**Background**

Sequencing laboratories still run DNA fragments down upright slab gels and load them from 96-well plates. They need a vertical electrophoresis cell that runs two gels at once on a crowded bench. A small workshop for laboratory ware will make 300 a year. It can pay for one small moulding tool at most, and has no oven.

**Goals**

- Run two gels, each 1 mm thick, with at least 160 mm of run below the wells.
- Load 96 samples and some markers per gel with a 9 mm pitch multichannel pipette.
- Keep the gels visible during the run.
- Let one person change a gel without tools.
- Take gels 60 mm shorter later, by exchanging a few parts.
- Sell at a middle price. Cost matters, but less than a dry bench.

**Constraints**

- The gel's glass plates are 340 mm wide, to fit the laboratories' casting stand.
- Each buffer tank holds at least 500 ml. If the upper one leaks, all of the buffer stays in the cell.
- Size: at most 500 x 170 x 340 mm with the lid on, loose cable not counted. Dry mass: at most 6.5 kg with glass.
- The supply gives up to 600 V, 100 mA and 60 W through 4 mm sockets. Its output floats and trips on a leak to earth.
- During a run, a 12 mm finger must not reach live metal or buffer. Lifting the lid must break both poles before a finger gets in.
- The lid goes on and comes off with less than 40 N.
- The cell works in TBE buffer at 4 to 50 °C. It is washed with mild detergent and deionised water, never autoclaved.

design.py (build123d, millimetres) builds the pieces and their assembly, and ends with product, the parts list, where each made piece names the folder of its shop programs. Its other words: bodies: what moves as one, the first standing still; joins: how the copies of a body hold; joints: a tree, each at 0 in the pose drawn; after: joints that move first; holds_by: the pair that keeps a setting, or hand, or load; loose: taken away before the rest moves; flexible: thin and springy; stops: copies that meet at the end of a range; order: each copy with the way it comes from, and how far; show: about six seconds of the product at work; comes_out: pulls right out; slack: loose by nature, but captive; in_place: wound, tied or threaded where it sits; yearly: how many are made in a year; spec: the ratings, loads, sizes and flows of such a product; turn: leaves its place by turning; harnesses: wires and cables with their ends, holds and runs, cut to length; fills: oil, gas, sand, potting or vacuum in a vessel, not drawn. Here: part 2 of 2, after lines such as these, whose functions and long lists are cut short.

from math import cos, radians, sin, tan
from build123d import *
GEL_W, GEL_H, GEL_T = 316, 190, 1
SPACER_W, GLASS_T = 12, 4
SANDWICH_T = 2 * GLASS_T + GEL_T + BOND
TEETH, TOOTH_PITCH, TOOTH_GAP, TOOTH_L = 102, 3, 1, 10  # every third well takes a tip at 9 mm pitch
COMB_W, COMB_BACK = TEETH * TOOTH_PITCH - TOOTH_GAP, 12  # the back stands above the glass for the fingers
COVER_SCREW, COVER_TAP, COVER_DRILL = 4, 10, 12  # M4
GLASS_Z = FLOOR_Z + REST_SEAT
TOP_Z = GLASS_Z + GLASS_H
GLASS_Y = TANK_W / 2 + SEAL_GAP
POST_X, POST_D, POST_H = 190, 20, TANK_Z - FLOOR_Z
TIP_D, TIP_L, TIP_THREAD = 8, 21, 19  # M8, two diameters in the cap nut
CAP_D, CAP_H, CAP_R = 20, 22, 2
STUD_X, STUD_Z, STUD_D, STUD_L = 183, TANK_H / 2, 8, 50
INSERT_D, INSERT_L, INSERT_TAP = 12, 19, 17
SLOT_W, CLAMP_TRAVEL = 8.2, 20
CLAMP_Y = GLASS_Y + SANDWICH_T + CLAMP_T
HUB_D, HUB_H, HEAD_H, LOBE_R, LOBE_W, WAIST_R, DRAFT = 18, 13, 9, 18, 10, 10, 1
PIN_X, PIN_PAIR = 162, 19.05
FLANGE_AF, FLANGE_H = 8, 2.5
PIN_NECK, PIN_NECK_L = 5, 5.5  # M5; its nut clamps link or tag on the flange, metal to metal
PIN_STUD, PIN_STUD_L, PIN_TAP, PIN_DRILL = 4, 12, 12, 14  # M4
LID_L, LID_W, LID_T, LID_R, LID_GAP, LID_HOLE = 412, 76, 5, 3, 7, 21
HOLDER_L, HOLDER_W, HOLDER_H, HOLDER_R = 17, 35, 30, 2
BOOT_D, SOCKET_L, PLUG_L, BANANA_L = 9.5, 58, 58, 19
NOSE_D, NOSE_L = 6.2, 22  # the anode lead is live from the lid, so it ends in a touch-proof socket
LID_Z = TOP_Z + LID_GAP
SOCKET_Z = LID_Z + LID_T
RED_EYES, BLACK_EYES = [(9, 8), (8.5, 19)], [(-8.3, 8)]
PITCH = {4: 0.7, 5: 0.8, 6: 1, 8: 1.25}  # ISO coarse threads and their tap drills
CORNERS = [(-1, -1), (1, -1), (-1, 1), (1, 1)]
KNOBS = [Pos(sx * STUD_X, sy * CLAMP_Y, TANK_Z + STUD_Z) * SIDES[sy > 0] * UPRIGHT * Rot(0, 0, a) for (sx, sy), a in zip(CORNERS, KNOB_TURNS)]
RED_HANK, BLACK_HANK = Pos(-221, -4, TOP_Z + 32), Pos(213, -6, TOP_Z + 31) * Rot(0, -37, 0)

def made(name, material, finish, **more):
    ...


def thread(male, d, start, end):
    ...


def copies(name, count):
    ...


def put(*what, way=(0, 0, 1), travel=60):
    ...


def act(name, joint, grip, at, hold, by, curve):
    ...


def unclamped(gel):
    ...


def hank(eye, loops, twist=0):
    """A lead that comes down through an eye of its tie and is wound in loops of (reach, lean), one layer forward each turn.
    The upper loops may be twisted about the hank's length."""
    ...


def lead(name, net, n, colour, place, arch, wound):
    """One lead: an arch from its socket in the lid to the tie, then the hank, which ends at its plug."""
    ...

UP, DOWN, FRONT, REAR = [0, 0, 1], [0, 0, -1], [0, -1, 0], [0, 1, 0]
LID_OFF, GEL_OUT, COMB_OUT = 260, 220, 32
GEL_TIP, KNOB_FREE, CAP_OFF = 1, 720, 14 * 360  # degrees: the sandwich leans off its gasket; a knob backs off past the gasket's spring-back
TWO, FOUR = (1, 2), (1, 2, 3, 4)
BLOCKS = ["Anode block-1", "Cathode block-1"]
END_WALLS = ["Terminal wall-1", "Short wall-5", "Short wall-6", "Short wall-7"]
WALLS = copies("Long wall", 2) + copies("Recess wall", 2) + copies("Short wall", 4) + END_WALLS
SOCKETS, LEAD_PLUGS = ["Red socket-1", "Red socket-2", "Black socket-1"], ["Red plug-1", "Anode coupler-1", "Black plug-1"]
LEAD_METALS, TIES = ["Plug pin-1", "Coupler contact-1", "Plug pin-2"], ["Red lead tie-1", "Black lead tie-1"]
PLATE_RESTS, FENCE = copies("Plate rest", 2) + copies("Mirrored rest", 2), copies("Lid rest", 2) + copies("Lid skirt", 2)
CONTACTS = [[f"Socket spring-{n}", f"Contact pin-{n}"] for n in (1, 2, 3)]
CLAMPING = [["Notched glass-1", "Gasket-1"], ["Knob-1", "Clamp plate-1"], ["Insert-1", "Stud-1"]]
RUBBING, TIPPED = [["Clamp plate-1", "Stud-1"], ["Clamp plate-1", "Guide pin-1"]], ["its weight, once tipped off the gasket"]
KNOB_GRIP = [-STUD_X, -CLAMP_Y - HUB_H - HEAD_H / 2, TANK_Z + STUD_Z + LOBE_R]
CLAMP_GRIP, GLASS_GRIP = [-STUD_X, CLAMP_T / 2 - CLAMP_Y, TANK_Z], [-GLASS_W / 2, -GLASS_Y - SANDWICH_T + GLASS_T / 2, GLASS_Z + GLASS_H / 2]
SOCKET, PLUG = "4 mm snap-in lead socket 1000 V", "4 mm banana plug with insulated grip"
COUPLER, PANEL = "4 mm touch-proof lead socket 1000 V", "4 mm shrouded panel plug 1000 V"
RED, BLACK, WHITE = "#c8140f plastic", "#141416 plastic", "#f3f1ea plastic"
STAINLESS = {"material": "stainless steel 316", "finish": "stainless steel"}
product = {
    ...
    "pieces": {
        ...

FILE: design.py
        **made("Contact pin", "brass C360", "gold", threads=[thread(True, PIN_STUD, [0, 0, -PIN_STUD_L], [0, 0, -1.5]),
                                                             thread(True, PIN_NECK, [0, 0, FLANGE_H + PIN_NECK_L], [0, 0, FLANGE_H + 1.2])]),
        **made("Link", "stainless steel 316", "stainless steel"),
        **made("Clamp plate", "acrylic", RED),
        **made("Knob", "PP", WHITE),
        **made("Notched glass", "soda-lime glass", "clear"),
        **made("Plain glass", "soda-lime glass", "clear"),
        **made("Spacer", "soda-lime glass", "#c5d3d0"),  # bonded to the plain plate
        **made("Comb", "PC", "clear"),
        **made("Red holder", "acrylic", RED),
        **made("Black holder", "acrylic", BLACK),
        "Foot": {"bought": "self-adhesive dome bumper 16 x 8", "material": "rubber", "finish": "#b9b7b2 rubber"},
        "Post screw": {"bought": "ISO7380 M6x25", **STAINLESS},
        "Cover screw": {"bought": "ISO1207 M4x12", "material": "PA6", "finish": WHITE,  # wet steel could be live
                        "threads": [thread(True, COVER_SCREW, [0, 0, -12], [0, 0, -1.4])]},
        "Post washer": {"bought": "ISO7089 M6", **STAINLESS},
        "Cap washer": {"bought": "EPDM washer 16 x 8 x 2", "material": "rubber EPDM", "finish": "black rubber"},
        "Pin washer": {"bought": "EPDM washer 12 x 4 x 2", "material": "rubber EPDM", "finish": "black rubber"},
        "Nut washer": {"bought": "ISO7089 M5", **STAINLESS},
        "Pin nut": {"bought": "ISO4035 M5", "material": "brass", "finish": "gold"},
        "Cathode tag": {"bought": "solder tag M5", "material": "brass", "finish": "nickel"},
        "Guide pin": {"bought": "ISO2338 5x20", **STAINLESS},
        "Insert": {"bought": "knurled mould-in insert M8, closed, 12 x 19", "material": "brass", "finish": "brass",
                   "threads": [thread(False, STUD_D, [0, 0, 0], [0, 0, INSERT_TAP])]},
        "Stud": {"bought": "ROD M8x50", **STAINLESS},
        "Anode pin": {"bought": PANEL, "material": "brass", "finish": "nickel"},
        "Anode shroud": {"bought": PANEL, "material": "PA6", "finish": RED},
        "Anode wire": {"bought": "platinum wire 0.2 mm", "material": "platinum", "finish": "nickel"},
        "Anode sheath": {"bought": "PTFE sleeving 0.8 x 0.3", "material": "PTFE", "finish": WHITE, "flexible": True},
        "Cathode wire": {"bought": "platinum wire 0.2 mm", "material": "platinum", "finish": "nickel"},
        "Red socket": {"bought": SOCKET, "material": "TPE", "finish": RED},
        "Black socket": {"bought": SOCKET, "material": "TPE", "finish": BLACK},
        "Socket contact": {"bought": SOCKET, "material": "brass", "finish": "gold"},
        "Socket spring": {"bought": SOCKET, "material": "stainless spring steel 301", "finish": "gold", "flexible": True},
        "Red plug": {"bought": PLUG, "material": "PVC", "finish": RED},
        "Black plug": {"bought": PLUG, "material": "PVC", "finish": BLACK},
        "Plug pin": {"bought": PLUG, "material": "brass", "finish": "nickel"},
        "Anode coupler": {"bought": COUPLER, "material": "PVC", "finish": RED},
        "Coupler contact": {"bought": COUPLER, "material": "brass", "finish": "nickel"},
        # The ties have a wire core, and come off before use
        "Red lead tie": {"bought": "twist tie", "material": "PVC", "finish": BLACK},
        "Black lead tie": {"bought": "twist tie", "material": "PVC", "finish": BLACK},
    },
    "bodies": {
        "frame": ["Base-1"],
        "lid": ["Lid-1", *FENCE, "Red holder-1", "Black holder-1", *SOCKETS, *copies("Socket contact", 3), *copies("Socket spring", 3)],
        "red hank": [*LEAD_PLUGS[:2], *LEAD_METALS[:2], TIES[0]],
        "black hank": [LEAD_PLUGS[2], LEAD_METALS[2], TIES[1]],
        **{f"knob {n}": [f"Knob-{n}", f"Insert-{n}"] for n in FOUR},
        **{f"clamp {n}": [f"Clamp plate-{n}"] for n in FOUR},
        **{f"gel {n}": [f"Plain glass-{n}", f"Spacer-{2 * n - 1}", f"Spacer-{2 * n}"] for n in TWO},
        **{f"notched {n}": [f"Notched glass-{n}"] for n in TWO},
        **{f"comb {n}": [f"Comb-{n}"] for n in TWO},
        **{f"cap {n}": [f"Cap nut-{n}"] for n in TWO},
    },
    # "glue" is solvent cement between acrylic pieces; silicone adhesive under the gaskets, round the anode shroud and in the wires' last holes;
    # epoxy on studs, pins and spacers; and their own adhesive under feet and labels. The acrylic is annealed by the lot, outside the shop
    "joins": [
        *[[copy, "Base-1", "glue"] for copy in WALLS + PLATE_RESTS + copies("Electrode bar", 2) + copies("Sleeve", 2) + copies("Foot", 4)
          + copies("Cover stand", 2)],
        *[[f"Short wall-{n}", f"Recess wall-{2 - n % 2}", "glue"] for n in FOUR],
        *[[wall, other, "glue"] for n, wall in zip(FOUR, END_WALLS) for other in (f"Short wall-{n}", f"Long wall-{(n + 1) // 2}")],
        *[["Terminal block-1", copy, "glue"] for copy in ("Terminal wall-1", "Long wall-1", "Anode shroud-1")],
        ["Anode shroud-1", "Terminal wall-1", "glue"],
        ["Front guard-1", "Long wall-1", "glue"], ["Rear guard-1", "Long wall-2", "glue"],
        ["Anode wire-1", "Anode pin-1", "solder"], ["Cathode wire-1", "Cathode tag-1", "solder"],
        ["Anode wire-1", "Electrode bar-2", "glue"], ["Cathode wire-1", "Electrode bar-3", "glue"],
        ["Warning label-1", "Long wall-1", "glue"], ["Rating label-1", "Long wall-2", "glue"],
        *[[copy, "Tank floor-1", "glue"] for copy in BLOCKS + ["Electrode bar-3"]],
        *[[f"Gasket-{n}", copy, "glue"] for n in TWO for copy in BLOCKS + ["Tank floor-1"]],
        *[[f"{name}-{n}", BLOCKS[1 - n % 2], "glue"] for name in ("Stud", "Guide pin") for n in FOUR],
        *[[f"Contact pin-{n}", BLOCKS[n // 3], "glue"] for n in (1, 2, 3)],
        *[[f"Knob-{n}", f"Insert-{n}", "overmould"] for n in FOUR],
        *[[f"Spacer-{n}", f"Plain glass-{(n + 1) // 2}", "glue"] for n in FOUR],
        *[[copy, "Lid-1", "glue"] for copy in FENCE + ["Red holder-1", "Black holder-1"]],
        *[[socket, f"{socket.split()[0]} holder-1", "snap"] for socket in SOCKETS],
        *[[TIES[n // 2], plug, "tie"] for n, plug in enumerate(LEAD_PLUGS)],
    ],
    "joints": [
        {"name": "lid", "type": "slide", "on": "frame", "moves": "lid", "at": [0, 0, LID_Z], "axis": UP, "range": [0, LID_OFF], "loose": True,
         "holds_by": CONTACTS[2]},
        *[{"name": name, "type": "ball", "on": "lid", "moves": name, "at": [x, 0, SOCKET_Z + SOCKET_L], "axis": UP, "slack": True}
          for name, x in (("red hank", -PIN_X), ("black hank", PIN_X))],
        *[{"name": f"knob {n}", "type": "screw", "on": "frame", "moves": f"knob {n}", "at": list(place.position), "axis": [0, sy, 0],
           "pitch": PITCH[STUD_D], "range": [0, 12 * 360], "comes_out": True} for n, place, (_, sy) in zip(FOUR, KNOBS, CORNERS)],
        # A loosened plate also floats out along its stud and guide pin
        *[{"name": f"clamp {n}", "type": "slide", "on": "frame", "moves": f"clamp {n}", "at": list(place.position), "axis": [sx, 0, 0],
           "range": [0, CLAMP_TRAVEL], "after": {f"knob {n}": KNOB_FREE}, "holds_by": [f"Knob-{n}", f"Clamp plate-{n}"]}
          for n, place, (sx, _) in zip(FOUR, KNOBS, CORNERS)],
        # With the upper tank siphoned off, a sandwich is lifted over the trough's wall and taken forward; its plates are parted on the bench
        *[{"name": f"gel {n}", "type": "turn-slide", "on": "frame", "moves": f"gel {n}", "at": [0, sy * (GLASS_Y + SANDWICH_T), GLASS_Z], "axis": UP,
           "about": [-sy, 0, 0], "range": {"slide": [0, GEL_OUT], "turn": [0, GEL_TIP]}, "loose": True, "after": unclamped(n)}
          for n, sy in zip(TWO, (-1, 1))],
        *[{"name": f"notched {n}", "type": "slide", "on": f"gel {n}", "moves": f"notched {n}", "at": [0, sy * GLASS_Y, GLASS_Z], "axis": [0, -sy, 0],
           "range": [0, 20], "loose": True, "after": {**unclamped(n), f"gel {n}.slide": GEL_OUT}} for n, sy in zip(TWO, (-1, 1))],
        *[{"name": f"comb {n}", "type": "slide", "on": f"gel {n}", "moves": f"comb {n}", "at": [0, sy * (GLASS_Y + GLASS_T), TOP_Z], "axis": UP,
           "range": [0, COMB_OUT], "loose": True, "after": {"lid": LID_OFF}} for n, sy in zip(TWO, (-1, 1))],
        *[{"name": f"cap {n}", "type": "screw", "on": "frame", "moves": f"cap {n}", "at": [sx * POST_X, 0, TOP_Z], "axis": UP,
           "pitch": PITCH[TIP_D], "range": [0, CAP_OFF], "comes_out": True, "after": {"lid": LID_OFF}} for n, sx in zip(TWO, (-1, 1))],
    ],
    "stops": [{"joint": "lid", "at": 0, "between": ["Lid rest-1", "Anode block-1"]}]
           + [{"joint": f"clamp {n}", "at": at, "between": [f"Clamp plate-{n}", f"Stud-{n}"]} for n in FOUR for at in (0, CLAMP_TRAVEL)],
    "order": [
        put("Base-1"), put(*copies("Foot", 4), way=DOWN), put(*copies("Recess wall", 2)), put(*copies("Short wall", 4)), put(*END_WALLS),
        put(*copies("Long wall", 2)), put(*PLATE_RESTS, *copies("Electrode bar", 2), *copies("Cover stand", 2)), put("Terminal block-1"),
        put("Front guard-1", "Rear guard-1"),
        # The wire is soldered into the pin on the bench and threaded ahead of it; the block is then filled through the wire's hole
        {"group": "panel plug", "steps": [put("Anode pin-1", "Anode shroud-1")]}, put("@panel plug", way=[-1, 0, 0]),
        *[{"put": [copy], "in_place": "threaded"} for copy in ("Anode wire-1", "Anode sheath-1")],
        put("Trough cover-1"), put(*copies("Cover screw", 2)),
        put("Warning label-1", way=FRONT), put("Rating label-1", way=REAR),
        put(*copies("Sleeve", 2)), put(*copies("Post", 2)), put(*copies("Post washer", 2), way=DOWN), put(*copies("Post screw", 2), way=DOWN),
        # Floor and blocks are cemented on their undersides, from which all heights are cut, with their sealing faces clamped to one straightedge
        {"group": "upper tank", "steps": [
            put("Tank floor-1"), put(*BLOCKS), put("Electrode bar-3"),
            *[put(*[f"{name}-{k}" for name in ("Stud", "Guide pin") for k in (2 * n - 1, 2 * n)], f"Gasket-{n}", way=way)
              for n, way in zip(TWO, (FRONT, REAR))],
            put(*copies("Pin washer", 3)), put(*copies("Contact pin", 3)), put("Link-1", "Cathode tag-1"),
            put(*copies("Nut washer", 3)), put(*copies("Pin nut", 3)), {"put": ["Cathode wire-1"], "in_place": "threaded"}]},
        put("@upper tank", travel=90), put(*copies("Cap washer", 2)), put(*copies("Cap nut", 2)),
        *[step for n, way in zip(TWO, (FRONT, REAR)) for step in (
            {"group": f"sandwich {n}", "steps": [put(f"Plain glass-{n}"), put(f"Spacer-{2 * n - 1}", f"Spacer-{2 * n}", way=[0, -way[1], 0]),
                                                 put(f"Notched glass-{n}", way=[0, -way[1], 0]), put(f"Comb-{n}")]},
            put(f"@sandwich {n}", travel=GEL_OUT), put(f"Clamp plate-{2 * n - 1}", f"Clamp plate-{2 * n}", way=way))],
        *[step for n, way in zip(FOUR, (FRONT, FRONT, REAR, REAR)) for step in (
            {"group": f"knob {n}", "steps": [put(f"Insert-{n}"), put(f"Knob-{n}", way=way)]}, put(f"@knob {n}", way=way))],
        {"group": "lid", "steps": [put("Lid-1"), put(*FENCE[:2], way=DOWN), put(*FENCE[2:], way=DOWN), put("Red holder-1", "Black holder-1"),
                                   put(*SOCKETS, *copies("Socket contact", 3), *copies("Socket spring", 3)),
                                   put(*LEAD_PLUGS, *LEAD_METALS, way=FRONT), {"put": TIES, "in_place": "tied"}]},
        put("@lid"),
    ],
    "show": [{"move": move, "seconds": seconds} for move, seconds in (
        ({"lid": 90}, 0.9), ({"comb 1": COMB_OUT}, 0.4), ({"comb 1": 0}, 0.3),
        ({"knob 1": KNOB_FREE, "knob 2": KNOB_FREE}, 0.7), ({"clamp 1": CLAMP_TRAVEL, "clamp 2": CLAMP_TRAVEL}, 0.4),
        ({"gel 1.turn": GEL_TIP}, 0.1), ({"gel 1.slide": 70}, 0.7), ({"gel 1.slide": 0}, 0.6), ({"gel 1.turn": 0}, 0.1),
        ({"clamp 1": 0, "clamp 2": 0}, 0.4), ({"knob 1": 0, "knob 2": 0}, 0.7), ({"lid": 0}, 0.8))],
    "fills": [{"in": "Base-1", "of": "water", "litres": 0.6}, {"in": "Tank floor-1", "of": "water", "litres": 0.6},
              {"in": "Terminal block-1", "of": "potting", "litres": 0.0004}],
    "spec": {
        "size": [None, 2 * (CLAMP_Y + HUB_H + HEAD_H), None], "grams": 5700, "volts": 600, "watts": 60,
        "mates": [["Plug pin-1", "4 mm plug"], ["Anode pin-1", "4 mm plug"], ["Coupler contact-1", "4 mm socket"], ["Socket contact-3", "4 mm socket"]],
        "wetted": ["Base-1", *WALLS, *PLATE_RESTS, "Cover stand-1", "Trough cover-1", "Terminal block-1", "Electrode bar-1", "Tank floor-1", *BLOCKS, "Gasket-1",
                   "Notched glass-1", "Plain glass-1", "Spacer-1", "Comb-1", "Anode wire-1", "Anode sheath-1", "Cathode wire-1"],
        "meets": ["water"], "range_c": [4, 50],
        "loads": [{"joint": "knob 1", "newton_metres": 0.6}],
        "acts": [
            act("stand gel sandwich in", "gel 1.slide", "Plain glass-1", GLASS_GRIP, "Base-1", TIPPED, [[GEL_OUT, -14], [0, -14]]),
            act("slide clamp plate over the glass", "clamp 1", "Clamp plate-1", CLAMP_GRIP, "Plain glass-1", RUBBING,
                [[CLAMP_TRAVEL, 0.15], [0, 0.15]]),
            act("tighten clamp knob", "knob 1", "Knob-1", KNOB_GRIP, "Anode block-1", CLAMPING, [[KNOB_FREE, 10], [260, 15], [130, 160], [0, 350]]),
            act("pull comb", "comb 1", "Comb-1", [0, -GLASS_Y - GLASS_T, TOP_Z + COMB_BACK - 3], "Plain glass-1", ["suction"],
                [[0, 0], [1, 6], [TOOTH_L, 2], [COMB_OUT, 0.2]]),
            {"act": "push anode lead onto the lower tank's pin", "mate": "4 mm plug", "from": NOSE_L, "to": 0, "hold": "Base-1", "grip": "Anode coupler-1",
             "by": ["the bought plug's spring"], "curve": [[NOSE_L, 0], [12, 0.5], [6, 10], [1, 8], [0, 15]], "source": "worked"},
            act("press lid on", "lid", "Lid-1", [0, 0, LID_Z + LID_T], "Base-1", CONTACTS, [[40, -3], [5.5, -3], [3.6, 20], [3.3, 11], [0, 11]]),
            act("lift lid by both holders", "lid", "Red holder-1", [-PIN_X, -HOLDER_W / 2, SOCKET_Z + HOLDER_H / 2], "Cap nut-1", CONTACTS,
                [[0, 3], [0.5, 17], [3.3, 17], [3.6, 7], [5.5, 3], [40, 3]]),
            act("loosen clamp knob", "knob 1", "Knob-1", KNOB_GRIP, "Anode block-1", CLAMPING, [[0, 300], [130, 130], [260, 15], [KNOB_FREE, 10]]),
            act("slide clamp plate clear", "clamp 1", "Clamp plate-1", CLAMP_GRIP, "Plain glass-1", RUBBING,
                [[0, 0.15], [CLAMP_TRAVEL, 0.15]]),
            act("lift gel sandwich out", "gel 1.slide", "Plain glass-1", GLASS_GRIP, "Base-1", TIPPED, [[0, 14], [GEL_OUT, 14]]),
            act("part the plates", "notched 1", "Notched glass-1", [0, -GLASS_Y, GLASS_Z + GEL_H], "Plain glass-1", ["adhesive gel"],
                [[0, 0], [0.5, 25], [2, 3], [20, 1]]),
            act("undo cap nut", "cap 1", "Cap nut-1", [-POST_X - CAP_D / 2, 0, TOP_Z + CAP_H / 2], "Anode block-1", [["Cap nut-1", "Cap washer-1"]],
                [[0, 410], [60, 15], [CAP_OFF, 5]]),
        ],
    },
    "harnesses": [
        lead("Supply plus lead", "DC+", 0, "red", RED_HANK, [(45, -2, 51), (22, 5, 29)],
             hank(RED_EYES[0], [(36, -2), (39, 1), (38, -2), (36, -1), (40, 0), (39, -3), (44, -5)])
             + [(-3, 2, 20), (-4, 5, 34), (-5, 2, 43), (-7, -6, 46), (-9, -13, 42)]),
        lead("Anode lead", "ANODE", 1, "red", RED_HANK, [(45, 14, 50), (22, 18, 28)],
             hank(RED_EYES[1], [(38, -1), (35, 4), (36, 0), (38, 3), (42, -2)]) + [(-1, 13, 20), (2, 12, 38), (5, 3, 49), (7, -9, 47)]),
        lead("Supply minus lead", "DC-", 2, "black", BLACK_HANK, [(1, 7, 60)],
             hank(BLACK_EYES[0], [(46, 0), (41, 2), (44, 0), (44, 1), (48, 1), (40, 7)], 35)
             + [(-7, -4, -20), (-9, -5, -34), (-6, -7, -43), (3, -10, -47), (11, -12, -43), (12.5, -13, -35)]),
    ],
}
